# Barrow-type concrete mixer

**Who and why**
Small builders and householders need concrete in back gardens and yards that a lorry or site mixer can't reach. One person wheels the machine in, mixes and empties it.

**What it is**
A powered, turning-drum mixer on a two-wheeled hand barrow.

**Goals**
- At least 35 L of wet concrete a batch, mixed within 3 minutes.
- Filled by shovel: opening at least 350 mm across, its lower edge at most 700 mm above ground.
- Empties on to the ground or into a tray with a 100 mm rim, without scraping out.
- Moving and emptying take at most 250 N at the hands, at every moment.
- 2,000 hours of full batches.

**Size and mass**
- At most 1,600 mm long and 1,200 mm high.
- At most 700 mm wide, for garden gates.
- At most 105 kg empty.

**Loads**
- Users heap the drum. The structure must carry 1,400 N of mix, standing or emptying, with a factor of 1.5 against yield.
- Stones jam in machines like this; a jam must not break the drive.

**Environment and safety**
- Outdoors, in rain, cement slurry and grit. Scoured with gravel and water, and hosed down unplugged.
- Electrical parts to IP44.
- No restart by itself after a power cut.
- No moving drive part within reach of fingers.

**Must fit**
- 230 V single-phase supply, through an extension lead with a CEE 7 socket.
- Ground that the user has levelled.

**Making it**
- 500 a year.
- The maker is a small steel-fabrication workshop. It has no press for drum-sized parts, and the volume doesn't carry dedicated press tools.

The designer's answer:

**Pouring without a yoke**

I start with the batch. Forty litres of wet concrete at 2.4 kg/L weighs 96 kg, or 940 N. The heaped drum of 1,400 N is the strength case. The worst moment for the frame is the pour, when machine and mix may stand on very little.

The usual way to empty a drum is to swing it in a yoke. With a 610 mm belly, two 34 mm yoke arms and 15 mm of clearance each side, that is 708 mm wide, over the gate limit. It also needs trunnions, a latch and a drive that follows the swing. I fix the drum to the barrow instead and tip the whole barrow over its nose. The price is that the user's hands hold everything.

The drum's axis rises 26° at rest. The frame's toe sits 240 mm ahead of the axle and meets the ground at a tip of 47°. From there the nose tubes, which slope up at 57°, roll down until they lie flat. The drum then points 57 − 26 = 31° downward. The mouth cone's wall slopes 22 to 23° to the axis, so its lowest line still falls about 8° toward the lip. The lip ends about 147 mm above ground and well ahead of the nose, which clears a tray.

The mouth ring is 388 mm clear, enough for a shovel. Mix level with the lip fills about 10 L of the base cone, 21 L of the belly and 11 L of the mouth cone. Less what stands inside the drum, that is about 40 L.

The axle's place is a balance. I estimate the centre of mass at 248 mm behind the axle empty and 114 mm behind with 40 L. With the hands 1.05 m behind the axle, the lift is 930 N × 0.248 / 1.05 = 220 N empty and 1,870 N × 0.114 / 1.05 = 203 N full. With the axle 50 mm further back it would be only 190 N and 125 N, but the full machine would overturn at about 11° with the wheels chocked, and at 6° when heaped.

**Standing on the toe**

The rails are the hard-worked tubes. On the toe each takes half of 930 + 1,400 N, and 795 N of that acts square to the rail. The front pedestal tube is 452 mm away, so the moment is 359 N·m. It is worse when the nose lies flat and its tip takes all the load: 1,165 N then acts 452 × cos 57° + 130 = 376 mm from the pedestal tube, which makes 438 N·m. A 34 × 4 tube has a section modulus of 2,540 mm³, which gives 172 MPa, or 175 with the push along the rail. Mild steel at 235 MPa would leave a factor of 1.34, and a 2 mm wall in S355 only 1.2. So the rails are 34 × 4 in S355, and the other 34 mm tubes are 2 mm mild steel. The two front struts, 22 × 2, are S355 as well: in mild steel I estimate a factor of only 1.6 at a tip of 38°, and a heaped batch that sticks at the full tip may use that up. One outside diameter lets the bends be mitred and butt welded, with no bending tools. Struts and cross tubes are coped to the tubes they meet.

**Turning the drum from behind**

Mix sticks to the wall at about 42.3/√0.606 = 54 rpm. I aim for half of that. A four-pole motor at 1,400 rpm then needs about 51:1.

A toothed ring round the belly would fill the width and lie where mix spills. I put it behind the base instead: 74 teeth of module 6, with a pinion of 11. A V-belt from a 56 mm to a 425 mm pulley gives the rest: 425/56 × 74/11 = 51, and 27.4 rpm. The mix needs about 940 N × cos 26° × 0.14 m = 120 N·m. That is 2.4 N·m at the motor before losses, and a 550 W motor gives 3.75. When a stone jams the teeth, the belt slips.

The pinion shaft could lie parallel to the drum and use plain spur gears. But then the large pulley would lean too, and take up 425 × sin 26° = 186 mm fore and aft. I keep the shaft level, and let the ring's teeth lie on a 26° cone. The ring is a grey-iron sand casting with its teeth cast in, so the cone costs only a pattern. Cast teeth ask for draft and for 2 mm of backlash. Three 1 mm shims under the pinion housing set the mesh; none to six can be fitted. The teeth run dry, because grease would gather sand.

The large pulley is two spun discs, back to back, whose flared rims form the groove. The motor sits on a hinged plate, and one nut under the deck draws it down. 40 mm at the bolt lowers the motor 21 mm, which takes up about 39 mm of belt with no cover off.

**A bearing in wet grit**

Rollers under the drum would run in slurry, so the drum hangs on one fixed spindle behind it. About 1,750 N of mix and drum acts roughly 270 mm ahead of the spindle's boss. On the way into a pour the axis passes through level, and all of it bends the spindle: 473 N·m. On 35 mm that is 112 MPa, against 340 for C45. Bearings 6007 and 6006 sit in a cup whose mix end is closed. A shaft seal guards the other end.

The overhung load bends the drum's base once a turn, about 3.3 million times in 2,000 hours. A 6 mm plate alone would flex round the cup, so a 2.5 mm cone, the dome, braces the cup from the plate. Six weld studs hold the ring gear, so no bolt hole opens into the mix.

**Shell, covers and bought parts**

Without a large press, the drum's cones are spun from 2 mm sheet and the belly is rolled. Each cone ends in an 8 mm straight band for the butt weld. Two 4 mm blades are welded inside. Plates and lugs are laser cut, and folded where needed. Guard and hood are 1 mm sheet. Cup, boss and housing get their finished bores after welding, which would otherwise pull them out of true.

I buy the motor, belt, bearings, seal, fasteners, and a combined switch and CEE 7 inlet with no-volt release. That unit sits on a panel welded to the deck, so the hood carries no wire.

**Order of assembly**

The frame is welded in a jig, its boss reamed, and the frame painted. Wheels go on first. The ring gear is bolted to the drum, the spindle with its bearings pressed into the cup, and the spindle drawn into the boss by its nut. The pinion head follows, shimmed to its backlash, then guard, large pulley, switch and motor. The belt goes on with the motor swung up. Guard back and hood close it.

**What holds and what doesn't**

- Batch: met, 40 L. Mixing within 3 minutes: to be tested.
- Opening and loading height: met, 388 mm and about 623 mm.
- Tray: met, 147 mm under the lip. Emptying without scraping: to be tested, with the drum turning.
- Hand force: **missed**. The lift is about 220 N empty and 203 N full, both to be weighed at the handles, but a batch that sticks in the tipped drum may take 440 N to hold back. These are estimates to be tested. The user should pour with the drum turning. Curved runners cut from plate must replace the nose tubes, meet the ground earlier and let the tipped barrow rest unheld, empty or with a stuck batch. Their curve has to be worked out for at most 250 N at every angle, and may take room from the tray.
- Life: to be tested. I estimate 2,500 hours, limited by the weld between base cone and plate.
- Size: met, 1,430 × 626 × 1,055 mm.
- Mass: met, 95 kg. The cast ring and steel wheels make it heavy.
- Strength: rails have a factor of 2.5 on the toe, and 2.0 if the nose's tip takes all the load; the spindle has 3.0 in bending alone; its nut's torque has to be set, and the pull that it adds worked out. I estimate 1.6 × 355/235 = 2.4 for the front struts at a tip of 38°. At the toe's 47° it may be less, and a heaped batch that sticks at the full tip may use up the margin: both have still to be worked out, and to be tested.
- Jam: the belt slips; to be tested.
- IP44: motor and switch unit are IP54; the wired machine is to be tested.
- Hosing down: not shown. IP54 covers splashes, not a jet, and the hood has open air slots. Motor and switch unit must become IP55, or the covers must be shown to keep a jet off them.
- Restart: met by the no-volt release.
- Fingers: **missed**. Belt and pulleys are enclosed, but the mesh of pinion and ring is open. It needs a cover before sale. A hood over the mesh alone would leave the ring's teeth bare, and they could carry a finger under its edge, so the cover must close the ring all round. How it passes the struts, the pinion head and the turning drum, and lets grit out, has to be worked out.
- Supply: met, 230 V through the CEE 7 inlet.
- Making: no part needs a dedicated press tool. That the workshop can build 500 a year isn't shown; the hours for each machine have to be worked out.

Three habits of the machine need a warning. It doesn't rest on its nose, and if let go it falls back hard. Full, it stands with little in reserve: I estimate that it overturns at about 18° with the wheels chocked, and at 13° when heaped. And the handles start only 400 mm above ground, so the user stoops to lift.

The model that follows still lacks the runners and the ring's cover. I won't release it without both.

design.py (build123d, millimetres) builds the pieces and their assembly, and ends with product, the parts list, where each made piece names the folder of its shop programs. Its other words: bodies: what moves as one, the first standing still; joins: how the copies of a body hold; joints: a tree, each at 0 in the pose drawn; holds_by: the pair that keeps a setting, or hand, or load; couples: gears, screws, belts and cables; cables: drawn only; order: each copy with the way it comes from, and how far; show: about six seconds of the product at work; carries: the load of its use; yearly: how many are made in a year; spec: the ratings, loads, sizes and flows of such a product; tolerances: datums, sizes and fits that matter, by piece. Part 1 of 2:

FILE: design.py
"""Barrow-type concrete mixer: a belt and a pinion turn the inclined drum, and the barrow tips on its axle to pour."""
from functools import cache
from math import acos, atan, atan2, cos, degrees, hypot, pi, radians, sin, tan

from build123d import *


# Wheels and axle; the axle stands far enough toward the toe that the heaped machine rests on its stand
WHEEL_D, RIM_W, RIM_T, WHEEL_Y = 350, 45, 6, 270
SPOKES, SPOKE_W, SPOKE_T, SPOKE_PHASE = 5, 20, 6, (96, 82)
HUB_D, HUB_L, HUB_BORE = 48, 50, 30.4
AXLE_D, AXLE_X, AXLE_Z, AXLE_L = 30, 50, WHEEL_D / 2, 626
AXLE_WASHER, PIN_D = (31, 50, 4), 6.3  # ISO 7092 washers and ISO 1234 split pins
WASHER_Y = (WHEEL_Y - HUB_L / 2 - 0.5 - AXLE_WASHER[2], WHEEL_Y + HUB_L / 2 + 0.5)
PIN_Y = (WASHER_Y[0] - 3, WASHER_Y[1] + AXLE_WASHER[2] + 3)

# Barrow frame
TUBE_D, STRUT_D, VENT_D = 34, 22, 4
WALL, RAIL_WALL = 2, 4  # the rails carry machine and batch on the toe while it pours
SADDLE = 3  # the rails are welded into copes in the axle
RAIL_Y, RAIL_Z = 185, AXLE_Z + (AXLE_D + TUBE_D) / 2 - SADDLE
HEEL_X, TOE_X, PEDESTAL_X, TOWER_X = -560, 290, -162, -335
RISER_L, HANDLE_L, NOSE_L, CAP_T = 265, 322, 130, 3
RISE, DROOP = 57, 5  # slope of risers and nose; of the handles
STAND_W, STAND_T, STAND_R, BRACE_W, BRACE_X = 30, 5, 8, 35, -351
STAND_TOP = RAIL_Z - TUBE_D / 2 - STAND_T / 2
STAND = [(-472, STAND_TOP), (-440, STAND_TOP), (-395, STAND_T / 2), (-320, STAND_T / 2), (-193, STAND_TOP), (-160, STAND_TOP)]
BRACE_HALF = [(RAIL_Y + STAND_W / 2, 1.5 * STAND_T), (RAIL_Y - STAND_W / 2, 1.5 * STAND_T), (20, STAND_TOP)]
BRACE = [(-y, z) for y, z in BRACE_HALF] + BRACE_HALF[::-1]

# Drum; lengths run along its axis from the foot of the belly
TILT, DRUM_D, MOUTH_D, BASE_D, DRUM_T, SPIN_R = 26, 610, 400, 432, 2, 4
BASE_S, BELLY_S, MOUTH_S, BEAD_S, BEAD_D = -85, 164, 420, 425.1, 12
LAND = 8  # a straight band on each cone for the butt weld
DRUM = Location((-74, 0, 610), (0, 90 - TILT, 0))
BELLY_R = DRUM_D / 2 - DRUM_T
LIP_D, BASE_HOLE = MOUTH_D - BEAD_D, 356  # flanges for the mouth ring and the base plate
BASE_CONE = [(BASE_HOLE / 2, DRUM_T), (BASE_D / 2 - DRUM_T / 2, DRUM_T), (BELLY_R, -BASE_S), (BELLY_R, LAND - BASE_S)]
MOUTH_CONE = [(LIP_D / 2, DRUM_T), (MOUTH_D / 2 - DRUM_T, DRUM_T), (BELLY_R, MOUTH_S - BELLY_S), (BELLY_R, MOUTH_S - BELLY_S + LAND)]
PLATE_D, PLATE_T, PLATE_VENTS = 380, 6, PolarLocations(120, 3).locations  # the vents drain the dome
SPIGOT_D, SPIGOT_H, SPIGOT_PLAY, FACED_D, FACED = 376, 3, 0.2, 310, 1  # the ring gear's seat, cut after welding, true to the cup's bore
BLADE_T, BLADE_R, BLADE_LIP, BLADE_FOLD, BLADE_GAP, BLADE_PHASE = 4, 190, 45, 50, 35, -100
BLADE_FEET = [(20, 80), (200, 260)]
GUSSET_S, GUSSET_L, GUSSET_NOSE = 146, 120, 268  # props the blade's back, beside the stiff edge of the belly

# Drum bearing
BOSS_D, BOSS_S, BOSS_L = 60, -230, 90
DRUM_BEARING, TIP_BEARING = (35, 62, 14), (30, 55, 13)  # 6007 and 6006: the second passes freely through the seat of the first
SEAL, SHIM = (42, 62, 7), (35, 45, 1)  # DIN 3760 and DIN 988
NUT_AF, NUT_H, THREAD_D, THREAD_P, SPRING_WASHER = 46, 24, 30, 2, (30.5, 48.2, 6)
SOCKET_AF, SOCKET_DEEP, SOCKET_DRILL, SOCKET_DRILL_DEEP = 14, 16, 14.3, 20  # a hexagon key holds the spindle against its nut
CUP_D, CUP_S, CUP_END, BEARING_S = 78, -128, 4, -110
SLEEVE = (50, 60, 70)  # between the outer rings, so that both are pressed in without load on the balls
COLLAR_S, SPINDLE_S = BOSS_S + BOSS_L + 2 * SHIM[2], BOSS_S - 34
SLEEVE_S = BEARING_S + DRUM_BEARING[2]
INNER_S = SLEEVE_S + SLEEVE[2]
TIP_S, COLLAR_END = INNER_S + TIP_BEARING[2], BEARING_S - 0.5  # the tip bearing locates the drum, and the other floats
SHAFT_CLIP, CUP_CLIP, HOUSING_CLIP = (28.6, 36, 1.5), (54, 65, 2), (41, 49.5, 1.75)  # DIN 471 and DIN 472
SEAT_R, TIP_R = (bearing[0] / 2 - 0.007 for bearing in (DRUM_BEARING, TIP_BEARING))  # g6: the standing rings slide on
CUP_SEAT_R, CUP_TIP_R = (bearing[1] / 2 - 0.01 for bearing in (DRUM_BEARING, TIP_BEARING))  # N7: the turning rings are tight
SHANK_R, COLLAR_R = DRUM_BEARING[0] / 2 - 0.03, SEAL[0] / 2  # slides in the boss; runs in the seal
SPINDLE_REAR = [(THREAD_D / 2 - 1.5, SPINDLE_S), (THREAD_D / 2, SPINDLE_S + 1.5), (THREAD_D / 2, BOSS_S + 3), (SHANK_R, BOSS_S + 10),
                (SHANK_R, COLLAR_S), (COLLAR_R - 1, COLLAR_S), (COLLAR_R, COLLAR_S + 2)]
SPINDLE_FRONT = [(TIP_R - 1, TIP_S + 6), (TIP_R, TIP_S + 4), (TIP_R, INNER_S), (SEAT_R - 0.3, INNER_S), (SEAT_R, INNER_S - 0.3),
                 (SEAT_R, COLLAR_END), (COLLAR_R - 0.5, COLLAR_END), (COLLAR_R, COLLAR_END - 0.5)]
CUP_BORE = [(CUP_SEAT_R + 1, CUP_S), (CUP_SEAT_R, CUP_S + 2), (CUP_SEAT_R, SLEEVE_S + 2), (CUP_SEAT_R - 0.2, SLEEVE_S + 2), (CUP_SEAT_R - 0.2, INNER_S + 0.5),
            (CUP_TIP_R + 0.5, INNER_S + 0.5), (CUP_TIP_R, INNER_S + 1.5), (CUP_TIP_R, TIP_S), (CUP_TIP_R - 3, TIP_S), (CUP_TIP_R - 3, TIP_S + 9)]
CUP_GROOVE = (BEARING_S - CUP_CLIP[2] - 0.2, BEARING_S - 0.05)
DOME_S, DOME_R, DOME_T, DOME_BEND = -45, 150, 2.5, 5  # the cone that braces the cup
DOME_LAND = 4  # just wide enough for the bead: the cone runs up to both welds, so that no flat flexes as the drum turns
DOME = [(CUP_D / 2 + 0.2, DOME_T), (CUP_D / 2 + DOME_LAND, DOME_T), (DOME_R - DOME_LAND, DOME_S - BASE_S), (DOME_R, DOME_S - BASE_S)]

# Gears: a spur pinion and a conical involute ring, both rolled from one rack, so that they run evenly at any depth of mesh
MODULE, PINION_TEETH, RING_TEETH, SHIFT, PRESSURE, BACKLASH = 6, 11, 74, 0.4, 20, 2
PINION_W, RING_W, RING_BORE, RING_R, DRAFT = 30, 24, 384, MODULE * RING_TEETH / 2, 3
RING_ADDENDUM, RING_DEDENDUM = 0.9 * MODULE, 1.5 * MODULE  # deep roots leave room for grit and for teeth as cast
LUGS, LUG_R, LUG_D, STUD_L = 6, 176, 32, 40  # on studs outside the drum
COLLAR_D, COLLAR_DEEP = 13, 6  # room for the weld collar of each stud
PAD_R, PAD_SIZE, PAD, PAD_LIP = 182, (36, 26), 3, 2.5  # a pad on each lug; its lip centres the ring on the spigot
RING_SEAT_S = BASE_S - PLATE_T + FACED
RING_S = RING_SEAT_S - PAD - RING_W / 2
SHAFT_Z = (DRUM * Pos(-RING_R, 0, RING_S)).position.Z + MODULE * PINION_TEETH / 2

# Pinion shaft; lengths run along x from the middle of the housing
HOUSING_D, HOUSING_L, HOUSING_X = 60, 70, -319
SHAFT = Location((HOUSING_X, 0, SHAFT_Z), (0, 90, 0))
SHAFT_BEARING, SHOULDER, SPACER = (20, 47, 14), 15, (20.1, 27, 8)  # 6204
SEAT, HOUSING_BORE = SHOULDER + SHAFT_BEARING[2], SHAFT_BEARING[1] + 0.01  # H7: the standing rings slide in
SHAFT_SEAT_R = SHAFT_BEARING[0] / 2 + 0.005  # k6: the turning rings are tight
HUB_AT, PULLEY_HUB_D, PULLEY_HUB_L = SEAT + SPACER[2], 38, 38
KEY, KEYWAY, KEY_L, KEY_AT, KEY_DEEP, KEY_HIGH = 6, 6.07, 22, HUB_AT + 14, 3.5, 2.8  # DIN 6885; the hubs are broached near the top of D10
KEY_W = KEY - 0.015  # the middle of h9, as keys are sold
END_WASHER, END_TAP = (9, 28, 3), 20  # ISO 7094 washers on M8 screws
SHAFT_ENDS = (HUB_AT + PULLEY_HUB_L - 1, HUB_AT + PINION_W - 1)
TOWER_W, TOWER_L, TOWER_CAP_X, TOWER_CAP_T, FOOT_T = 50, 76, -323, 8, 15
FOOT_Z = SHAFT_Z - HOUSING_D / 2 - FOOT_T
FOOT_HOLES = [(12, y) for y in (-25, 25)]
FOOT_SHIMS, FOOT_SHIM_T = 3, 1  # none to six of them set the mesh

# Belt drive: Z section, ISO 4183 grooves
PULLEY_D, SMALL_D, BELT_X, GROOVE_W, GROOVE_TOP, GROOVE_DEEP = 425, 56, -385, 8.5, 2, 7
PULLEY_GROOVE, SMALL_GROOVE, PULLEY_W = 38, 34, 18
DISC_T, DISC_R, DISC_HOLE = 1.5, 216, PULLEY_HUB_D + 0.2  # the large pulley is two spun discs, back to back: their flared rims are its groove
FLARE = radians(PULLEY_GROOVE / 2)
FLARE_R = PULLEY_D / 2 - GROOVE_W / 2 / tan(FLARE) - DISC_T * tan(FLARE / 2)
DISC = [(DISC_HOLE / 2, DISC_T), (FLARE_R, DISC_T), (DISC_R, DISC_T + (DISC_R - FLARE_R) * tan(FLARE))]
FLANGE_D, FLANGE_T = 70, 10
FLANGE_HOLES = PolarLocations(27.5, 4, 45).locations
PULLEY_FRONT = HOUSING_X - HUB_AT - BELT_X
SMALL_HUB_D, SMALL_BACK, SET_SCREW_AT = 42, -28, -18

# Motor, IEC frame 80, on a hinged plate: one nut under the deck draws it down by up to 40 to tension the belt
MOTOR_X, MOTOR_Z, MOTOR_H, MOTOR_SHAFT, MOTOR_FOOT_T = -416, 352, 80, 19, 10
MOTOR = Location((MOTOR_X, 0, MOTOR_Z), (0, 90, 0))
MOTOR_HOLES = [(x, y) for x in (-50, -150) for y in (-62.5, 62.5)]
MOTOR_PLATE_L, MOTOR_PLATE_T, MOTOR_PLATE_X, PIVOT_Y, PIVOT_Z, PIVOT_W = 156, 4, -100, 95, 295, 30
MOTOR_PLATE_Z, MOTOR_MIDDLE = MOTOR_Z - MOTOR_H - MOTOR_PLATE_T, MOTOR_X + MOTOR_PLATE_X
PLATE_HALF = [((MOTOR_PLATE_L - MOTOR_PLATE_T) / 2, z) for z in (MOTOR_PLATE_T / 2, PIVOT_Z + PIVOT_W / 2 - MOTOR_PLATE_Z)]
MOTOR_PLATE = [(-x, z) for x, z in PLATE_HALF[::-1]] + PLATE_HALF
DRAW_EYE, DRAW_L, HINGE_LUG_W = (10, 18, 12), 120, 50  # DIN 444
DRAW_AT = (MOTOR_MIDDLE + (MOTOR_PLATE_L + DRAW_EYE[2]) / 2, PIVOT_Y)
DECK_X, DECK_L, DECK_Z, DECK_T, DECK_LIP = -622, 264, 220, 3, 28  # it is also the floor of the belt guard
DECK_Y = RAIL_Y - TUBE_D / 2 - DECK_T / 2
DECK = [(-DECK_Y, DECK_Z - DECK_LIP), (-DECK_Y, DECK_Z - DECK_T / 2), (DECK_Y, DECK_Z - DECK_T / 2), (DECK_Y, DECK_Z - DECK_LIP)]

# Covers
COVER_T, COVER_R = 1, 1.5
GUARD_Z, GUARD_R, GUARD_W = 828, 225, 68  # the round top
GUARD_SIDE, GUARD_LEAN, GUARD_BOLT = 563, 3, 24  # the straight sides
GUARD_LUG, GUARD_LUG_HOLE = (GUARD_W, 71, 4), 58
GUARD_STAY, STAY_Z, STAY_BOLTS = (176, 38, 4), 712, 140  # the tab that holds the guard's front to the tower
GUARD_X = TOWER_X - STRUT_D / 2 - GUARD_STAY[2] - COVER_T - GUARD_W
SKIRT_Y, SKIRT_TOP, GUARD_EYE = 188, 294, HOUSING_D + 8  # front and back reach down between the lugs; the housing passes through
EAR, EAR_T = 24, 6  # the back is screwed to six ears, and comes off for the belt
EARS = [Rot(0, 0, 90 + side * (angle - 90)) * Pos(GUARD_R - EAR / 2, -side * down) for angle, down in ((45, 0), (-GUARD_LEAN, 200), (-GUARD_LEAN, 500)) for side in (-1, 1)]
HOOD_X, HOOD_L, HOOD_Y, HOOD_Z, HOOD_CHAMFER = -671, 249, 135, 494, 46
HOOD_GAP, HOOD_TAB, TAB_L = 6, 28, 105  # it stands on two folded feet
HOOD_HALF = [(HOOD_Y + HOOD_TAB, DECK_Z + COVER_T / 2), (HOOD_Y, DECK_Z + COVER_T / 2), (HOOD_Y, HOOD_Z - HOOD_CHAMFER), (HOOD_Y - HOOD_CHAMFER, HOOD_Z)]
HOOD = [(-y, z) for y, z in HOOD_HALF] + HOOD_HALF[::-1]
HOOD_BOLTS = [(x, y) for x in (-446, -516) for y in (-150, 150)]
SWITCH_AT, SWITCH_FACE, SWITCH_DEEP, SWITCH_FLANGE = (-492, 385), (104, 60), 40, 4  # on a panel inside the hood's left side
PANEL_Y, PANEL_W, PANEL_TOP, PANEL_T, PANEL_LIP = HOOD_Y - 2, 134, 438, 2, 17  # welded to the deck: the hood carries no wire
PANEL_HALF = [((PANEL_W - PANEL_T) / 2, -PANEL_T / 2), ((PANEL_W - PANEL_T) / 2, -PANEL_LIP)]
PANEL = [(-x, y) for x, y in PANEL_HALF[::-1]] + PANEL_HALF
PANEL_PITCH, GLAND_D, GLAND_L, GLAND_DEEP = (90, 76), 22, 20, 28
HOOD_SLOT = (248, 92)  # open to the front, so that the hood slides off past the switch
DECK_EARTH = (-608, 115)  # a stud on masked, bare steel
MOTOR_GLAND, MOTOR_EARTH = (-105, 25, -140), (-72, 35, -140)  # on the back of the terminal box
M4, M5, M6, M8, M10 = 4.5, 5.5, 6.6, 9, 11  # clearance holes
M8_WASHER, M10_WASHER = (8.4, 16, 1.6), (10.5, 20, 2)  # ISO 7089
TAP_DRILL_PAST = 4.25  # the drill's point under an M8 thread
STANDING, HANGING = (Align.CENTER, Align.CENTER, Align.MIN), (Align.CENTER, Align.CENTER, Align.MAX)

# Pedestal and tower: tubes that are coped on to the tubes they meet
STRUT_Y, STRUT_LEAN, STAY_X, LEG_Y = 157, 24, -310, 14
FRONT_S, REAR_S, STAY_S = -165, -195, -220  # where they aim on the drum's axis
SIDE_T = 3
SIDE_PLATE = [(-340, 30), (-165, 24), (-218, 340), (-283, 333)]  # x, and height along the struts' plane


def on_axis(s):
    """The point at s on the drum's axis."""
    return (DRUM * Pos(0, 0, s)).position


def pointing(origin, angle):
    """A place whose z axis lies in a side of the frame, at an angle above level."""
    return Location(origin, (0, 90 - angle, 0))


def between(a, b):
    """The place and the length of a tube from a to b."""
    way = Vector(b) - Vector(a)
    return Plane(a, x_dir=way.cross(Vector(0, 1, 0) if abs(way.normalized().Y) < 0.9 else Vector(1, 0, 0)), z_dir=way).location, way.length


def strut(x, s, side):
    top = on_axis(s)
    y = STRUT_Y - (top.Z - RAIL_Z) * tan(radians(STRUT_LEAN))
    return STRUT_D, *between((x, side * STRUT_Y, RAIL_Z), (top.X, side * y, top.Z)), [(Axis((x, 0, RAIL_Z), (0, 1, 0)), TUBE_D), BOSS]


UP = Vector(cos(radians(TILT)), 0, sin(radians(TILT)))
BOSS = (Axis(on_axis(0), UP), BOSS_D)
RAILS = [(Axis((0, y, RAIL_Z), (1, 0, 0)), TUBE_D) for y in (-RAIL_Y, RAIL_Y)]
NOSES = [(Axis((TOE_X, y, RAIL_Z), (1, 0, tan(radians(RISE)))), TUBE_D) for y in (-RAIL_Y, RAIL_Y)]
CAP_Z = FOOT_Z - FOOT_SHIMS * FOOT_SHIM_T - TOWER_CAP_T
COPED = {  # diameter, place, length between centres, the tubes that it meets
    "Cross tube": (TUBE_D, *between((0, -RAIL_Y, RAIL_Z), (0, RAIL_Y, RAIL_Z)), RAILS),
    "Toe tube": (TUBE_D, *between((TOE_X, -RAIL_Y, RAIL_Z), (TOE_X, RAIL_Y, RAIL_Z)), RAILS + NOSES),
    "Front strut right": strut(PEDESTAL_X, FRONT_S, -1),
    "Front strut left": strut(PEDESTAL_X, FRONT_S, 1),
    "Rear strut right": strut(TOWER_X, REAR_S, -1),
    "Rear strut left": strut(TOWER_X, REAR_S, 1),
    "Tower leg": (STRUT_D, *between((TOWER_X, -RAIL_Y, RAIL_Z), (TOWER_X, -LEG_Y, CAP_Z)), [RAILS[0], (Axis((TOWER_X, 0, RAIL_Z), (0, 1, 0)), TUBE_D)]),
    "Tower stay": (STRUT_D, *between(on_axis(STAY_S), (STAY_X, 0, CAP_Z)), [BOSS]),
}
SQUARE = (0, 0)
MITRED = {  # length between centres; mitre and bevel at the start, and at the end
    "Handle": (HANDLE_L, SQUARE, (-(RISE + DROOP) / 2, 0)),
    "Riser": (RISER_L, ((RISE + DROOP) / 2, 0), (RISE / 2, 0)),
    "Rail": (TOE_X - HEEL_X, (-RISE / 2, 0), (RISE / 2, 0)),
    "Nose tube right": (NOSE_L, (-RISE / 2, 0), (0, -45)),
    "Nose tube left": (NOSE_L, (-RISE / 2, 0), (0, 45)),
    "Nose bar": (2 * RAIL_Y, (-45, 0), (45, 0)),
}


@cache
def ring(bore, outside, width):
    with BuildPart() as piece:
        with BuildSketch():
            Circle(outside / 2)
            Circle(bore / 2, mode=Mode.SUBTRACT)
        extrude(amount=width)
    return piece.part


def turned(points):
    """A half section of (radius, z), revolved about z."""
    with BuildPart() as piece:
        with BuildSketch(Plane.XZ):
            Polygon(*points, align=None)
        revolve(axis=Axis.Z)
    return piece.part


def bush(bore, outside, length, edge=0.5):
    with BuildPart() as piece:
        add(ring(bore, outside, length))
        chamfer(piece.edges().filter_by(GeomType.CIRCLE), edge)
    return piece.part


def strip(points, thickness, radius):
    """The section of a strip that is bent at each point of its centre line, with that inside radius."""
    with BuildSketch() as section:
        with BuildLine():
            FilletPolyline(*points, radius=radius + thickness / 2)
        trace(line_width=thickness)
    return section.sketch


def mitred(d, length, start, end, wall=WALL):
    with BuildPart() as piece:
        with Locations((0, 0, -d)):
            add(ring(d - 2 * wall, d, length + 2 * d))
        for z, (mitre, bevel), keep in ((0, start, Keep.TOP), (length, end, Keep.BOTTOM)):
            split(bisect_by=Plane((0, 0, z), z_dir=(-tan(radians(mitre)), -tan(radians(bevel)), 1)), keep=keep)
    return piece.part


def copes(name):
    """The axes and diameters of a tube's copes, as the tube sees them."""
    return [(axis.located(COPED[name][1].inverse()), d) for axis, d in COPED[name][3]]


def top_cut(name):
    """Mitre and bevel of a tube that ends under the level tower cap."""
    level = Axis.Z.located(COPED[name][1].inverse()).direction
    return tuple(-degrees(atan(v / level.Z)) for v in (level.X, level.Y)) if name.startswith("Tower") else SQUARE


def coped(name):
    d, _, length, _ = COPED[name]
    with BuildPart() as piece:
        add(mitred(d, length, SQUARE, top_cut(name)))
        for axis, cope_d in copes(name):
            with Locations(Plane(axis.position, z_dir=axis.direction)):
                Cylinder(cope_d / 2, 4 * RAIL_Z + DRUM_D, mode=Mode.SUBTRACT)
        with Locations(Plane.YZ.shift_origin((0, 0, 2 * TUBE_D))):  # vent
            Cylinder(VENT_D / 2, d, align=STANDING, mode=Mode.SUBTRACT)
    return max(piece.solids(), key=lambda solid: solid.volume)


def spun(inside, thickness=DRUM_T, radius=SPIN_R):
    """A wall of sheet outside a mandrel's profile."""
    with BuildPart() as piece:
        with BuildSketch(Plane.XZ):
            with BuildLine():
                FilletPolyline(*inside, radius=radius)
                offset(amount=thickness, side=Side.RIGHT)
            make_face()
        revolve(axis=Axis.Z)
    return piece.part


def groove(datum_d, angle):
    """The half section of a V-belt groove."""
    top, bottom = (GROOVE_W / 2 + h * tan(radians(angle / 2)) for h in (GROOVE_TOP, -GROOVE_DEEP))
    return [(datum_d / 2 + GROOVE_TOP, -top), (datum_d / 2 - GROOVE_DEEP, -bottom), (datum_d / 2 - GROOVE_DEEP, bottom), (datum_d / 2 + GROOVE_TOP, top)]


def tapped_m8(depth):
    """A blind thread that runs down from z = 0, with the tap drill's hole under it."""
    return turned([(0, 0), (4, 0), (4, -depth), (3.4, -depth), (3.4, -depth - 3), (0, -depth - TAP_DRILL_PAST)])

def drilled(d, depth, point):
    """A hole that runs down from z = 0, and ends in the drill's point."""
    return turned([(0, 0), (d / 2, 0), (d / 2, -depth), (0, -depth - d / 2 / tan(radians(point / 2)))])


def keyed_bore(d, z0, z1):
    with BuildPart() as room:
        add(turned([(0, z0), (d / 2 + 0.5, z0), (d / 2, z0 + 0.5), (d / 2, z1 - 0.5), (d / 2 + 0.5, z1), (0, z1)]))
        with Locations((0, 0, z0)):
            Box(d / 2 + KEY_HIGH, KEYWAY, z1 - z0, align=(Align.MIN, Align.CENTER, Align.MIN))
    return room.part


# Frame
def make_handle():
    return mitred(TUBE_D, *MITRED["Handle"])


def make_riser():
    return mitred(TUBE_D, *MITRED["Riser"])

def make_rail():
    with BuildPart() as piece:
        add(mitred(TUBE_D, *MITRED["Rail"], RAIL_WALL))
        with Locations(Plane.YZ.shift_origin((0, 0, TUBE_D))):  # vent and drain
            Cylinder(VENT_D / 2, TUBE_D, align=STANDING, mode=Mode.SUBTRACT)
    return piece.part


def make_nose_tube_right():
    return mitred(TUBE_D, *MITRED["Nose tube right"])


def make_nose_tube_left():
    return mitred(TUBE_D, *MITRED["Nose tube left"])


def make_nose_bar():
    return mitred(TUBE_D, *MITRED["Nose bar"])


def make_handle_cap():
    with BuildPart() as piece:
        Cylinder(TUBE_D / 2 - 1, CAP_T, align=STANDING)
    return piece.part


def make_cross_tube():
    return coped("Cross tube")


def make_toe_tube():
    return coped("Toe tube")


def make_front_strut_right():
    return coped("Front strut right")


def make_front_strut_left():
    return coped("Front strut left")


def make_rear_strut_right():
    return coped("Rear strut right")


def make_rear_strut_left():
    return coped("Rear strut left")


def make_tower_leg():
    return coped("Tower leg")


def make_tower_stay():
    return coped("Tower stay")


def make_pedestal_plate():
    with BuildPart() as piece:
        with BuildSketch() as outline:
            Polygon(*SIDE_PLATE, align=None)
            fillet(outline.vertices(), 3)
        extrude(amount=SIDE_T)
    return piece.part


def make_boss():
    return bush(DRUM_BEARING[0], BOSS_D, BOSS_L)


def make_tower_cap(thickness=TOWER_CAP_T):
    with BuildPart() as piece:
        Box(TOWER_W, TOWER_L, thickness, align=STANDING)
        with Locations(*FOOT_HOLES):
            Hole(M10 / 2)
    return piece.part


def make_foot_shim():
    return make_tower_cap(FOOT_SHIM_T)


def make_stand_leg():
    with BuildPart() as piece:
        extrude(strip(STAND, STAND_T, STAND_R), amount=STAND_W / 2, both=True)
    return piece.part


def make_stand_brace():
    with BuildPart() as piece:
        extrude(strip(BRACE, STAND_T, STAND_R), amount=BRACE_W / 2, both=True)
    return piece.part


def make_axle():
    with BuildPart() as piece:
        Cylinder(AXLE_D / 2, AXLE_L)
        chamfer(piece.edges().filter_by(GeomType.CIRCLE), 1.5)
        with Locations(*[(0, 0, side * y) for y in PIN_Y for side in (-1, 1)]):
            Cylinder(PIN_D / 2, AXLE_D + 2, rotation=(0, 90, 0), mode=Mode.SUBTRACT)
        with Locations(*[(0, AXLE_Z - RAIL_Z, side * RAIL_Y) for side in (-1, 1)]):
            Cylinder(TUBE_D / 2, AXLE_D, rotation=(0, 90, 0), mode=Mode.SUBTRACT)
    return piece.part


def make_guard_lug():
    with BuildPart() as piece:
        with BuildSketch() as outline:
            Rectangle(*GUARD_LUG[:2], align=(Align.CENTER, Align.MIN))
            fillet(outline.vertices().group_by(Axis.Y)[-1], 18)
            with Locations((0, GUARD_LUG_HOLE)):
                Circle(M6 / 2, mode=Mode.SUBTRACT)
        extrude(amount=GUARD_LUG[2])
    return piece.part


def make_guard_stay():
    with BuildPart() as piece:
        with BuildSketch():
            RectangleRounded(*GUARD_STAY[:2], 5)
            with GridLocations(STAY_BOLTS, 0, 2, 1):
                SlotCenterToCenter(5, M6, rotation=90, mode=Mode.SUBTRACT)
        extrude(amount=GUARD_STAY[2])
    return piece.part


def deck_holes():
    """For the draw bolt, the hood and the earth stud"""
    with BuildSketch() as holes:
        with Locations(DRAW_AT):
            SlotCenterToCenter(10, M10, rotation=90)
        with Locations(*HOOD_BOLTS):
            Circle(M6 / 2)
        with Locations(DECK_EARTH):
            Circle(M5 / 2)
    return holes.sketch


def make_motor_deck():
    with BuildPart() as piece:
        with BuildSketch(Plane.YZ.offset(DECK_X)):
            add(strip(DECK, DECK_T, DECK_T))
        extrude(amount=DECK_L)
        with BuildSketch(Plane.XY.offset(DECK_Z)):
            add(deck_holes())
        extrude(amount=-DECK_T, mode=Mode.SUBTRACT)
    return piece.part


def make_hinge_lug():
    with BuildPart() as piece:
        with BuildSketch() as outline:
            Polygon(*[(side * w / 2, y) for side, w, y in ((-1, HINGE_LUG_W, DECK_Z - PIVOT_Z), (1, HINGE_LUG_W, DECK_Z - PIVOT_Z),
                                                           (1, PIVOT_W, PIVOT_W / 2), (-1, PIVOT_W, PIVOT_W / 2))], align=None)
            fillet(outline.vertices().group_by(Axis.Y)[-1], 10)
            Circle(M10 / 2, mode=Mode.SUBTRACT)
        extrude(amount=MOTOR_PLATE_T)
    return piece.part


def panel_holes():
    """For the switch and its screws, about their middle"""
    with BuildSketch() as holes:
        RectangleRounded(SWITCH_FACE[0] + 1, SWITCH_FACE[1] + 1, 6)
        with GridLocations(*PANEL_PITCH, 2, 2):
            Circle(M4 / 2)
    return holes.sketch


def make_switch_panel():
    with BuildPart() as piece:
        with BuildSketch(Plane.XY.offset(DECK_Z - SWITCH_AT[1])):
            add(strip(PANEL, PANEL_T, PANEL_T))
        extrude(amount=PANEL_TOP - DECK_Z)
        with BuildSketch(Plane.XZ):
            add(panel_holes())
        extrude(amount=PANEL_T, mode=Mode.SUBTRACT)
    return piece.part


# Wheels
def make_wheel_rim():
    return ring(WHEEL_D - 2 * RIM_T, WHEEL_D, RIM_W)


def make_spoke():
    with BuildPart() as piece:
        Box(WHEEL_D / 2 - RIM_T - HUB_D / 2, SPOKE_T, SPOKE_W, align=(Align.MIN, Align.CENTER, Align.CENTER))
    return piece.part


def make_wheel_hub():
    return bush(HUB_BORE, HUB_D, HUB_L, 1)


# Drum; its cones are spun and not rolled
def make_base_cone():
    return spun(BASE_CONE)


def make_belly():
    return ring(2 * BELLY_R, DRUM_D, BELLY_S - 2 * LAND)


def make_mouth_cone():
    return spun(MOUTH_CONE)


def make_mouth_ring():
    with BuildPart() as piece:
        Torus(MOUTH_D / 2, BEAD_D / 2)
    return piece.part


def plate_blank():
    with BuildPart() as piece:
        add(ring(CUP_D + 0.4, PLATE_D, PLATE_T))
        with Locations(*PLATE_VENTS):
            Hole(PLATE_T / 2)
    return piece.part


def make_base_plate():
    with BuildPart() as piece:
        add(plate_blank())
        add(ring(FACED_D, PLATE_D, FACED), mode=Mode.SUBTRACT)
        add(ring(SPIGOT_D - SPIGOT_PLAY, PLATE_D, FACED + SPIGOT_H), mode=Mode.SUBTRACT)
    return piece.part


def make_dome():
    return spun(DOME, DOME_T, DOME_BEND)


def blade_web():
    """The blade's flat part, x out from the drum's axis and y along it: it stands on the belly and on the mouth cone."""
    slope = (BELLY_R - MOUTH_CONE[1][0]) / (MOUTH_S - BELLY_S - DRUM_T)
    (a, b), (c, d) = [[(BELLY_R - slope * max(s - BELLY_S, 0), s) for s in foot] for foot in BLADE_FEET]
    with BuildSketch() as web:
        Polygon((BLADE_R, a[1]), a, b, (b[0] - BLADE_GAP, b[1] + 10), (c[0] - BLADE_GAP, c[1] - 20), c, d, (BLADE_R, d[1]), align=None)
    return web.sketch


def make_blade():
    with BuildPart() as piece:
        extrude(blade_web(), amount=BLADE_T)
        revolve(piece.faces().sort_by(Axis.X)[0], Axis((BLADE_R, 0, 2 * BLADE_T), (0, 1, 0)), BLADE_FOLD)
        lip = Vector(-cos(radians(BLADE_FOLD)), 0, sin(radians(BLADE_FOLD)))
        extrude(piece.faces().sort_by(Axis((0, 0, 0), lip))[-1], amount=BLADE_LIP)
    return piece.part


def make_blade_gusset():
    with BuildPart() as piece:
        with BuildSketch():
            Polygon((BLADE_R + 5, BLADE_T / 2), (DRUM_D / 2, BLADE_T / 2), (DRUM_D / 2, GUSSET_L), (GUSSET_NOSE, GUSSET_L), align=None)
            Circle(BELLY_R, mode=Mode.INTERSECT)
        extrude(amount=BLADE_T)
    return piece.part


def make_bearing_cup():
    with BuildPart() as piece:
        r = CUP_D / 2
        add(turned([(0, CUP_END), (0, CUP_BORE[-1][1]), *CUP_BORE[::-1], (r - 1, CUP_S), (r, CUP_S + 1), (r, CUP_END - 3), (r - 3, CUP_END)]))
        with Locations((0, 0, CUP_GROOVE[0])):
            add(ring(*CUP_CLIP[:2], CUP_GROOVE[1] - CUP_GROOVE[0]), mode=Mode.SUBTRACT)
    return piece.part


def make_spindle():
    with BuildPart() as piece:
        add(turned([(0, SPINDLE_S), *SPINDLE_REAR, *SPINDLE_FRONT[::-1], (0, SPINDLE_FRONT[0][1])]))
        with Locations((0, 0, TIP_S)):
            add(ring(SHAFT_CLIP[0], SHAFT_CLIP[1], SHAFT_CLIP[2] + 0.1), mode=Mode.SUBTRACT)
        with Locations(Location((0, 0, SPINDLE_S), (180, 0, 0))):
            add(drilled(SOCKET_DRILL, SOCKET_DRILL_DEEP, 140), mode=Mode.SUBTRACT)
        with BuildSketch(Plane.XY.offset(SPINDLE_S)):
            RegularPolygon((SOCKET_AF + 0.1) / 2, 6, major_radius=False)
        extrude(amount=SOCKET_DEEP, mode=Mode.SUBTRACT)
    return piece.part


def make_bearing_sleeve():
    return bush(*SLEEVE)


def over_pitch(height, z):
    """How far outside the ring's pitch circle a height on the leaning rack lies, z from the middle of the teeth."""
    return (height - SHIFT * MODULE) / cos(radians(TILT)) - z * tan(radians(TILT))


def tooth_space(z):
    """One side of the space that a round-tipped tooth of the rack rolls out of the ring at z, from the root outward."""
    half, flank = (pi * MODULE / 2 + BACKLASH) / 2, tan(radians(PRESSURE))
    nose = (half - RING_DEDENDUM * flank) / tan(radians(45 - PRESSURE / 2))
    rack = [(nose * cos(a), nose * (1 - sin(a)) - RING_DEDENDUM, tan(a)) for a in map(radians, (90, 65, 45, 30, PRESSURE))]
    rack += [(half + k * MODULE * flank, k * MODULE, flank) for k in (-0.7, -0.3, 0.1, 0.5, 1)]
    points = []
    for width, height, slope in rack:
        out = over_pitch(height, z)
        aside = -out / slope / cos(radians(TILT))
        points.append(Vector(hypot(RING_R + out, aside), 0).rotate(Axis.Z, degrees(atan2(aside, RING_R + out) + (width - aside) / RING_R)))
    return points


def ring_casting(stock=0):
    """The ring gear as cast, with stock on the pads that seat on the drum."""
    low, high = -RING_W / 2, RING_W / 2
    with BuildPart() as space:
        for z in (low - 1, 0, high + 1):
            with BuildSketch(Plane.XY.offset(z)):
                with BuildLine():
                    side = tooth_space(z)
                    flanks = Spline(*[(p.X, -p.Y) for p in side[:0:-1]], *side)
                    Line(flanks @ 1, flanks @ 0)
                make_face()
        loft()
    with BuildPart() as piece:
        add(turned([(0, low), *[(RING_R + over_pitch(RING_ADDENDUM, z), z) for z in (low, high)], (0, high)]))
        with BuildSketch(Plane.XY.offset(low)) as eye:
            Circle(RING_BORE / 2)
            with PolarLocations(LUG_R + LUG_D / 2, LUGS):
                SlotCenterToCenter(LUG_D, LUG_D, mode=Mode.SUBTRACT)
            fillet([v for v in eye.vertices() if hypot(v.X, v.Y) > RING_BORE / 2 - 1 and abs(v.Y) > 1], 8)
        extrude(amount=high - low, taper=-DRAFT, mode=Mode.SUBTRACT)
        with BuildSketch(Plane.XY.offset(high)), PolarLocations(PAD_R, LUGS):
            SlotOverall(*PAD_SIZE)
        extrude(amount=PAD + PAD_LIP + stock, taper=5 * DRAFT)
        fillet(piece.edges(Select.LAST).group_by(Axis.Z)[0], 2)
        with PolarLocations(0, RING_TEETH):
            add(space.part, mode=Mode.SUBTRACT)
    return piece.part


def make_ring_gear():
    with BuildPart() as piece:
        add(ring_casting())
        with Locations((0, 0, RING_W / 2 + PAD)):
            Cylinder(SPIGOT_D / 2, PAD_LIP, align=STANDING, mode=Mode.SUBTRACT)
        with Locations((0, 0, RING_W / 2 + PAD)), PolarLocations(LUG_R, LUGS):
            Hole(M8 / 2)
            add(drilled(COLLAR_D, COLLAR_DEEP, 118), mode=Mode.SUBTRACT)
    return piece.part


# Drive
def make_housing():
    with BuildPart() as piece:
        with Locations((0, 0, -HOUSING_L / 2)):
            add(bush(HOUSING_BORE, HOUSING_D, HOUSING_L, 1))
        with Locations((0, 0, SEAT + 0.1), Location((0, 0, -SEAT - 0.1), (180, 0, 0))):
            add(ring(HOUSING_CLIP[0], HOUSING_CLIP[1], HOUSING_CLIP[2] + 0.1), mode=Mode.SUBTRACT)
    return piece.part


def make_housing_foot():
    with BuildPart() as piece:
        Box(TOWER_W, TOWER_L, FOOT_T, align=STANDING)
        with Locations(*FOOT_HOLES):
            Hole(10 / 2)  # M10
    return piece.part


def shaft_half(end):
    """From an end of the pinion shaft to its middle: hub seat, bearing seat and shoulder."""
    r = SHAFT_BEARING[0] / 2
    return [(r - 1, end), (r - 0.015, end - 1), (r - 0.015, SEAT + 2), (SHAFT_SEAT_R, SEAT + 1), (SHAFT_SEAT_R, SHOULDER), (12.5, SHOULDER), (13, SHOULDER - 0.5)]


def make_pinion_shaft():
    rear, front = SHAFT_ENDS
    with BuildPart() as piece:
        add(turned([(0, -rear), *[(r, -z) for r, z in shaft_half(rear)], *shaft_half(front)[::-1], (0, front)]))
        with Locations((0, 0, front), Location((0, 0, -rear), (180, 0, 0))):
            add(tapped_m8(END_TAP), mode=Mode.SUBTRACT)
        with BuildSketch(Plane.YZ.offset(SHAFT_BEARING[0] / 2 - KEY_DEEP)):
            with Locations((0, KEY_AT), (0, -KEY_AT)):
                SlotOverall(KEY_L, KEY, rotation=90)
        extrude(amount=KEY, mode=Mode.SUBTRACT)
    return piece.part


def make_spacer():
    return bush(*SPACER, 0.3)


def make_pinion():
    pitch_r, alpha = MODULE * PINION_TEETH / 2, radians(PRESSURE)
    base, tip, root = pitch_r * cos(alpha), pitch_r + MODULE * (1 + SHIFT), pitch_r - MODULE * (1.25 - SHIFT)

    def flank(r, side):
        roll = acos(min(base / r, 1))
        half = (pi / 2 + 2 * SHIFT * tan(alpha)) / PINION_TEETH + tan(alpha) - alpha - tan(roll) + roll
        return r * cos(half), side * r * sin(half)

    with BuildSketch() as tooth:
        with BuildLine():
            for side in (-1, 1):
                Spline(*[flank(base + (tip - base) * (k / 6) ** 1.5, side) for k in range(7)])
            ThreePointArc(flank(tip, -1), (tip, 0), flank(tip, 1))
            Polyline(flank(base, -1), flank(root / 2, -1), flank(root / 2, 1), flank(base, 1))
        make_face()
    with BuildPart() as piece:
        with BuildSketch() as outline:
            Circle(root)
            with PolarLocations(0, PINION_TEETH):
                add(tooth.sketch)
            fillet([v for v in outline.vertices() if hypot(v.X, v.Y) < root + 0.01], 0.38 * MODULE)
        extrude(amount=PINION_W)
        add(keyed_bore(SHAFT_BEARING[0], 0, PINION_W), mode=Mode.SUBTRACT)
    return piece.part


def make_large_pulley_disc():
    with BuildPart() as piece:
        add(spun(DISC, DISC_T))
        with Locations(*FLANGE_HOLES):
            Hole(M6 / 2)
    return piece.part


def hub_profile(end, face):
    """From an end of the large pulley's hub to the rim of its flange."""
    hub, rim, way = PULLEY_HUB_D / 2, FLANGE_D / 2, 0.5 if face > end else -0.5
    return [(hub - 0.5, end), (hub, end + way), (hub, face), (rim - 0.5, face), (rim, face + way)]


def make_large_pulley_hub():
    back = PULLEY_FRONT - PULLEY_HUB_L
    with BuildPart() as piece:
        add(turned([(0, back), *hub_profile(back, DISC_T), *hub_profile(PULLEY_FRONT, DISC_T + FLANGE_T)[::-1], (0, PULLEY_FRONT)]))
        add(keyed_bore(SHAFT_BEARING[0], back, PULLEY_FRONT), mode=Mode.SUBTRACT)
        with Locations(*FLANGE_HOLES):
            Hole(6 / 2)  # M6
    return piece.part

def make_motor_pulley():
    hub, rim, w = SMALL_HUB_D / 2, SMALL_D / 2 + GROOVE_TOP, PULLEY_W / 2
    with BuildPart() as piece:
        add(turned([(0, SMALL_BACK), (hub - 0.5, SMALL_BACK), (hub, SMALL_BACK + 0.5), (hub, -w), (rim, -w), *groove(SMALL_D, SMALL_GROOVE), (rim, w), (0, w)]))
        add(keyed_bore(MOTOR_SHAFT, SMALL_BACK, w), mode=Mode.SUBTRACT)
        with Locations(Plane.YZ.shift_origin((0, 0, SET_SCREW_AT))):
            Cylinder(6 / 2, rim, align=STANDING, mode=Mode.SUBTRACT)  # M6, on the key
    return piece.part

def make_motor_plate():
    """Four ears are folded up, alike either way round: two are the hinge, and one takes the draw bolt."""
    with BuildPart() as piece:
        with BuildSketch(Plane.XZ):
            add(strip(MOTOR_PLATE, MOTOR_PLATE_T, MOTOR_PLATE_T))
        extrude(amount=PIVOT_Y + PIVOT_W / 2, both=True)
        with GridLocations(MOTOR_PLATE_L, 0, 2, 1):
            Box(4 * MOTOR_PLATE_T, 2 * PIVOT_Y - PIVOT_W, MOTOR_H, align=STANDING, mode=Mode.SUBTRACT)
        with Locations(*[(x - MOTOR_PLATE_X, y) for x, y in MOTOR_HOLES]):
            Hole(M8 / 2)
        with BuildSketch(Plane.YZ), Locations((0, PIVOT_Z - MOTOR_PLATE_Z)), GridLocations(2 * PIVOT_Y, 0, 2, 1):
            Circle(M10 / 2)
        extrude(amount=MOTOR_PLATE_L, both=True, mode=Mode.SUBTRACT)
    return piece.part


# Covers
def guard_outline(r):
    """A round top of radius r on two sides that lean in toward the rails."""
    shoulder = Vector(r, 0).rotate(Axis.Z, -GUARD_LEAN)
    foot = Vector(r, -GUARD_SIDE).rotate(Axis.Z, -GUARD_LEAN)
    with BuildSketch() as outline:
        with BuildLine():
            ThreePointArc(shoulder, (0, r), (-shoulder.X, shoulder.Y))
            Polyline(shoulder, foot, (-foot.X, foot.Y), (-shoulder.X, shoulder.Y))
        make_face()
    return outline.sketch


def guard_side(side):
    """The inside of the band at its bolt, z pointing outward, as the band sees it."""
    return Rot(0, 0, -side * GUARD_LEAN) * Location((side * GUARD_R, GUARD_BOLT - GUARD_SIDE, GUARD_W / 2), (0, side * 90, 0))


def make_guard_band():
    with BuildPart() as piece:
        with BuildSketch():
            add(guard_outline(GUARD_R + COVER_T))
            add(guard_outline(GUARD_R), mode=Mode.SUBTRACT)
            with Locations((0, -GUARD_SIDE)):
                Rectangle(2 * (GUARD_R - GUARD_SIDE * sin(radians(GUARD_LEAN)) - 0.3), GUARD_SIDE / 10, mode=Mode.SUBTRACT)
        extrude(amount=GUARD_W)
        with Locations(guard_side(-1), guard_side(1)):
            Cylinder(M6 / 2, 4 * COVER_T, mode=Mode.SUBTRACT)
    return piece.part


def ear_blank():
    with BuildPart() as piece:
        with BuildSketch():
            Rectangle(EAR, EAR)
            with Locations((EAR / 2 - GUARD_R, 0)):
                Circle(GUARD_R, mode=Mode.INTERSECT)
        extrude(amount=EAR_T)
    return piece.part


def make_guard_ear():
    with BuildPart() as piece:
        add(ear_blank())
        Hole(6 / 2)  # M6
    return piece.part


def hood_outline(inset):
    y, z = HOOD_Y - inset, HOOD_Z - inset
    half = [(y, DECK_Z + HOOD_GAP), (y, z - HOOD_CHAMFER), (y - HOOD_CHAMFER, z)]
    with BuildSketch() as outline:
        Polygon(*half, *[(-y, z) for y, z in half[::-1]], align=None)
        fillet(outline.vertices().filter_by_position(Axis.Y, DECK_Z + 2 * HOOD_GAP, HOOD_Z + 1), COVER_R)
    return outline.sketch


def guard_sheet():
    with BuildSketch() as sheet:
        add(guard_outline(GUARD_R + COVER_T))
        with Locations((0, SKIRT_TOP - GUARD_Z)):
            Rectangle(2 * GUARD_R, SKIRT_TOP, align=HANGING[1:], mode=Mode.SUBTRACT)
            Rectangle(2 * SKIRT_Y, SKIRT_TOP - DECK_Z - HOOD_GAP, align=HANGING[1:])
    return sheet.sketch


def make_guard_front():
    with BuildPart() as piece:
        with BuildSketch():
            add(guard_sheet())
            with Locations((0, SHAFT_Z - GUARD_Z)):
                Circle(GUARD_EYE / 2, mode=Mode.SUBTRACT)
            with Locations((0, STAY_Z - GUARD_Z)), GridLocations(STAY_BOLTS, 0, 2, 1):
                SlotCenterToCenter(3, M6, mode=Mode.SUBTRACT)
        extrude(amount=COVER_T)
    return piece.part


def make_guard_back():
    with BuildPart() as piece:
        with BuildSketch():
            add(guard_sheet())
            with Locations((0, -GUARD_Z)):  # clears the motor
                add(hood_outline(10), mode=Mode.SUBTRACT)
            with Locations(*EARS):
                Circle(M6 / 2, mode=Mode.SUBTRACT)
        extrude(amount=COVER_T)
    return piece.part


def make_hood():
    with BuildPart() as piece:
        with BuildSketch(Plane.YZ.offset(HOOD_X)):
            add(strip(HOOD, COVER_T, COVER_R))
        extrude(amount=HOOD_L)
        with Locations((HOOD_X, 0, DECK_Z)):  # the sides stand clear of the deck behind the feet
            Box(HOOD_L - TAB_L, 4 * HOOD_Y, HOOD_GAP, align=(Align.MIN, Align.CENTER, Align.MIN), mode=Mode.SUBTRACT)
        with Locations(*[(x, y, DECK_Z + COVER_T) for x, y in HOOD_BOLTS]):
            Hole(M6 / 2, COVER_T)
        with BuildSketch(Plane.XZ.offset(-HOOD_Y)), Locations((HOOD_X + HOOD_L, SWITCH_AT[1])):
            RectangleRounded(*HOOD_SLOT, 6)
        extrude(amount=COVER_T, both=True, mode=Mode.SUBTRACT)
    return piece.part


def make_hood_end():
    with BuildPart() as piece:
        with BuildSketch():
            add(hood_outline(-COVER_T / 2))
            with Locations((0, MOTOR_Z)), GridLocations(75, 15, 2, 9):  # air for the motor's fan
                SlotOverall(65, 6, mode=Mode.SUBTRACT)
        extrude(amount=COVER_T)
    return piece.part


# Bought parts, to their outer sizes
def make_bearing(bore, outside, width, balls=6):
    """Inner ring and outer ring; the row of balls is a bead on the inner one"""
    race = bore + 0.32 * (outside - bore)
    with BuildPart() as inner:
        add(ring(bore, race, width))
        with Locations((0, 0, width / 2)):
            Torus(race / 2, balls / 2)
    with BuildPart() as outer:
        add(ring(race + 0.1, outside, width))
        with Locations((0, 0, width / 2)):
            Torus(race / 2, balls / 2 + 0.05, mode=Mode.SUBTRACT)
    return inner.part, outer.part


@cache
def make_clip(bore, outside, thickness):
    with BuildPart() as piece:
        add(ring(bore, outside, thickness))
        Box(outside, bore / 5, 3 * thickness, align=(Align.MIN, Align.CENTER, Align.CENTER), mode=Mode.SUBTRACT)
    return piece.part


def make_hexagon(flats, height, bore=0):
    with BuildPart() as piece:
        with BuildSketch():
            RegularPolygon(flats / 2, 6, major_radius=False)
            if bore:
                Circle(bore / 2, mode=Mode.SUBTRACT)
        extrude(amount=height)
        r, edge = flats / 2, flats * 0.06
        add(turned([(0, 0), (r, 0), (r * 1.2, edge), (r * 1.2, height - edge), (r, height), (0, height)]), mode=Mode.INTERSECT)
    return piece.part


HEX = {4: (7, 3.2, 2.8), 5: (8, 4.7, 3.5), 6: (10, 5.2, 4), 8: (13, 6.8, 5.3), 10: (16, 8.4, 6.4)}  # flats, nut, head


@cache
def make_bolt(d, length):
    with BuildPart() as piece:
        add(make_hexagon(HEX[d][0], HEX[d][2]))
        Cylinder(d / 2, length, align=HANGING)
    return piece.part


@cache
def make_nut(d, nylon=False):
    with BuildPart() as piece:
        add(make_hexagon(*HEX[d][:2], d))
        if nylon:
            add(ring(d, HEX[d][0] * 0.9, HEX[d][1] + max(0.3 * d, 1.8)))
    return piece.part


def make_cap_screw(d, length):
    with BuildPart() as piece:
        Cylinder(0.8 * d, d, align=STANDING)
        Cylinder(d / 2, length, align=HANGING)
    return piece.part


def make_ring_stud():
    with BuildPart() as piece:
        Cylinder(4, STUD_L, align=HANGING)
    return piece.part


def make_draw_bolt():
    with BuildPart() as piece:
        Cylinder(5, DRAW_L, align=HANGING)
        Cylinder(DRAW_EYE[1] / 2, DRAW_EYE[2], rotation=(0, 90, 0))
        Cylinder(DRAW_EYE[0] / 2, DRAW_EYE[2], rotation=(0, 90, 0), mode=Mode.SUBTRACT)
    return piece.part


def make_set_screw():
    with BuildPart() as piece:
        Cylinder(3, 8, align=HANGING)
    return piece.part


@cache
def make_split_pin():
    """Along x through the axle: the eye at one end, the two legs spread at the other."""
    r, reach = 2.95, AXLE_D / 2
    with BuildPart() as piece:
        Cylinder(r, AXLE_D + 2, rotation=(0, 90, 0))
        with Locations((-reach - 5.6, 0, 0)):
            Torus(4, r / 2)
        with BuildSketch():
            for side in (-1, 1):
                add(strip([(reach - 3, side * 1.2), (reach + 1.4, side * 1.2), (reach + 1.4, side * 10)], 2, 1))
        extrude(amount=1.8, both=True)
    return piece.part


def make_key():
    with BuildPart() as piece:
        with BuildSketch(Plane.YZ):
            SlotOverall(KEY_L, KEY_W, rotation=90)
        extrude(amount=KEY)
    return piece.part


def make_belt():
    """A Z belt, 10 x 6, round the large pulley at the origin and the motor pulley along x."""
    span = SHAFT_Z - MOTOR_Z
    angle = degrees(acos((PULLEY_D - SMALL_D) / 2 / span))
    (a, d), (b, c) = [[Vector(x, 0) + Vector(dia / 2, 0).rotate(Axis.Z, side * angle) for side in (1, -1)] for x, dia in ((0, PULLEY_D), (span, SMALL_D))]
    with BuildPart() as piece:
        with BuildLine() as path:
            ThreePointArc(d, (-PULLEY_D / 2, 0), a)
            Line(a, b)
            ThreePointArc(b, (span + SMALL_D / 2, 0), c)
            Line(c, d)
        with BuildSketch(Plane(a, x_dir=a, z_dir=b - a)):
            Polygon(*[(h, side * (GROOVE_W / 2 + h * tan(radians(PULLEY_GROOVE / 2)))) for h, side in ((2, -1), (2, 1), (-4, 1), (-4, -1))], align=None)
        sweep(path=path.wire())
    return piece.part


def make_motor():
    """The shaft points along z from its shoulder, and the feet lie toward +x."""
    with BuildPart() as piece:
        add(turned([(10.1, -2), (40, -2), (66, -14), (66, -170), (78, -170), (78, -218), (64, -232), (0, -232), (0, -30), (10.1, -30)]))
        with Locations((0, 0, -95)), PolarLocations(68, 9, 100, 180):
            Box(14, 3, 140)
        with Locations((MOTOR_H, 0, MOTOR_PLATE_X)):
            Box(MOTOR_FOOT_T, 155, 128, align=(Align.MAX, Align.CENTER, Align.CENTER))
            Box(30, 70, 128, align=(Align.MAX, Align.CENTER, Align.CENTER))
        with Locations((-95, 0, -85)):  # terminal and capacitor box
            Box(64, 100, 110)
        with Locations(MOTOR_GLAND):
            Cylinder(GLAND_D / 2, GLAND_L, align=HANGING)
        with Locations(MOTOR_EARTH):  # outer earth terminal
            Cylinder(4, 5, align=HANGING)
        with BuildSketch(Plane.YZ.offset(MOTOR_H)):
            with Locations(*[(y, x) for x, y in MOTOR_HOLES]):
                Circle(5)
        extrude(amount=-MOTOR_FOOT_T, mode=Mode.SUBTRACT)
    return piece.part


def make_motor_shaft():
    with BuildPart() as piece:
        add(turned([(0, -29.9), (10, -29.9), (10, 0), (MOTOR_SHAFT / 2, 0), (MOTOR_SHAFT / 2, 40), (0, 40)]))
        with Locations((MOTOR_SHAFT / 2 - KEY_DEEP, 0, 18)):
            add(make_key())
    return piece.part


def make_switch():
    """A closed switch and plug unit; its flange seals against the panel's inner face, z = 0."""
    with BuildPart() as piece:
        with BuildSketch():
            RectangleRounded(PANEL_PITCH[0] + 24, PANEL_PITCH[1] + 14, 6)
            with GridLocations(*PANEL_PITCH, 2, 2):
                Circle(M4 / 2, mode=Mode.SUBTRACT)
        extrude(amount=-SWITCH_FLANGE)
        with BuildSketch(Plane.XY.offset(-SWITCH_DEEP)):
            RectangleRounded(*SWITCH_FACE, 6)
        extrude(amount=SWITCH_DEEP + 8)
        with Locations((28, 0, 8)), GridLocations(0, 26, 1, 2):  # start and stop
            Cylinder(10, 10)
        with Locations((-22, 0, 0)):  # collar and pins, CEE 7
            add(ring(45, 50, 36))
            with GridLocations(19, 0, 2, 1):
                Cylinder(2.4, 27, align=STANDING)
        with Locations((-SWITCH_FACE[0] / 2, 0, -GLAND_DEEP)):
            Cylinder(GLAND_D / 2, GLAND_L, rotation=(0, 90, 0), align=HANGING)
    return piece.part


if __name__ == "__main__":
    FLIP, SIDES = Rot(180, 0, 0), (-1, 1)
    heels = [Vector(HEEL_X, side * RAIL_Y, RAIL_Z) for side in SIDES]
    risers = [pointing(heel, -RISE) * Pos(0, 0, -RISER_L) for heel in heels]
    handles = [pointing(riser.position, DROOP) * Pos(0, 0, -HANDLE_L) for riser in risers]
    noses = [pointing((TOE_X, side * RAIL_Y, RAIL_Z), RISE) for side in SIDES]
    about_tower = Pos(TOWER_X, 0, 0) * Rot(0, 0, 180) * Pos(-TOWER_X, 0, 0)
    side_plates = [Location((0, side * STRUT_Y, RAIL_Z), (90 + side * STRUT_LEAN, 0, 0)) * Pos(0, 0, -side * (STRUT_D + SIDE_T) / 2 - SIDE_T / 2) for side in SIDES]
    axle = Location((AXLE_X, 0, AXLE_Z), (-90, 0, 0))
    wheels = [axle * Pos(0, 0, side * WHEEL_Y) * Rot(0, 0, -phase) for side, phase in zip(SIDES, SPOKE_PHASE)]
    guard = Plane.YZ.location * Pos(0, GUARD_Z, GUARD_X)
    guard_bolts = [guard * guard_side(side) for side in SIDES]
    lugs = [place * Pos(0, -GUARD_LUG_HOLE, -GUARD_LUG[2]) for place in guard_bolts]
    ears = [guard * place for place in EARS]
    stay_bolts = [guard * Pos(side * STAY_BOLTS / 2, STAY_Z - GUARD_Z, GUARD_W) * FLIP for side in SIDES]
    blades = [DRUM * Rot(0, 0, BLADE_PHASE + turn) for turn in (0, 180)]
    ring_studs = [DRUM * Pos(0, 0, RING_SEAT_S) * spot for spot in PolarLocations(LUG_R, LUGS)]
    ring_nuts = [place * FLIP * Pos(0, 0, PAD + RING_W) for place in ring_studs]
    belt_plane = Location((BELT_X, 0, SHAFT_Z), (0, 90, 0))
    small = Location((BELT_X, 0, MOTOR_Z), (0, 90, 0))
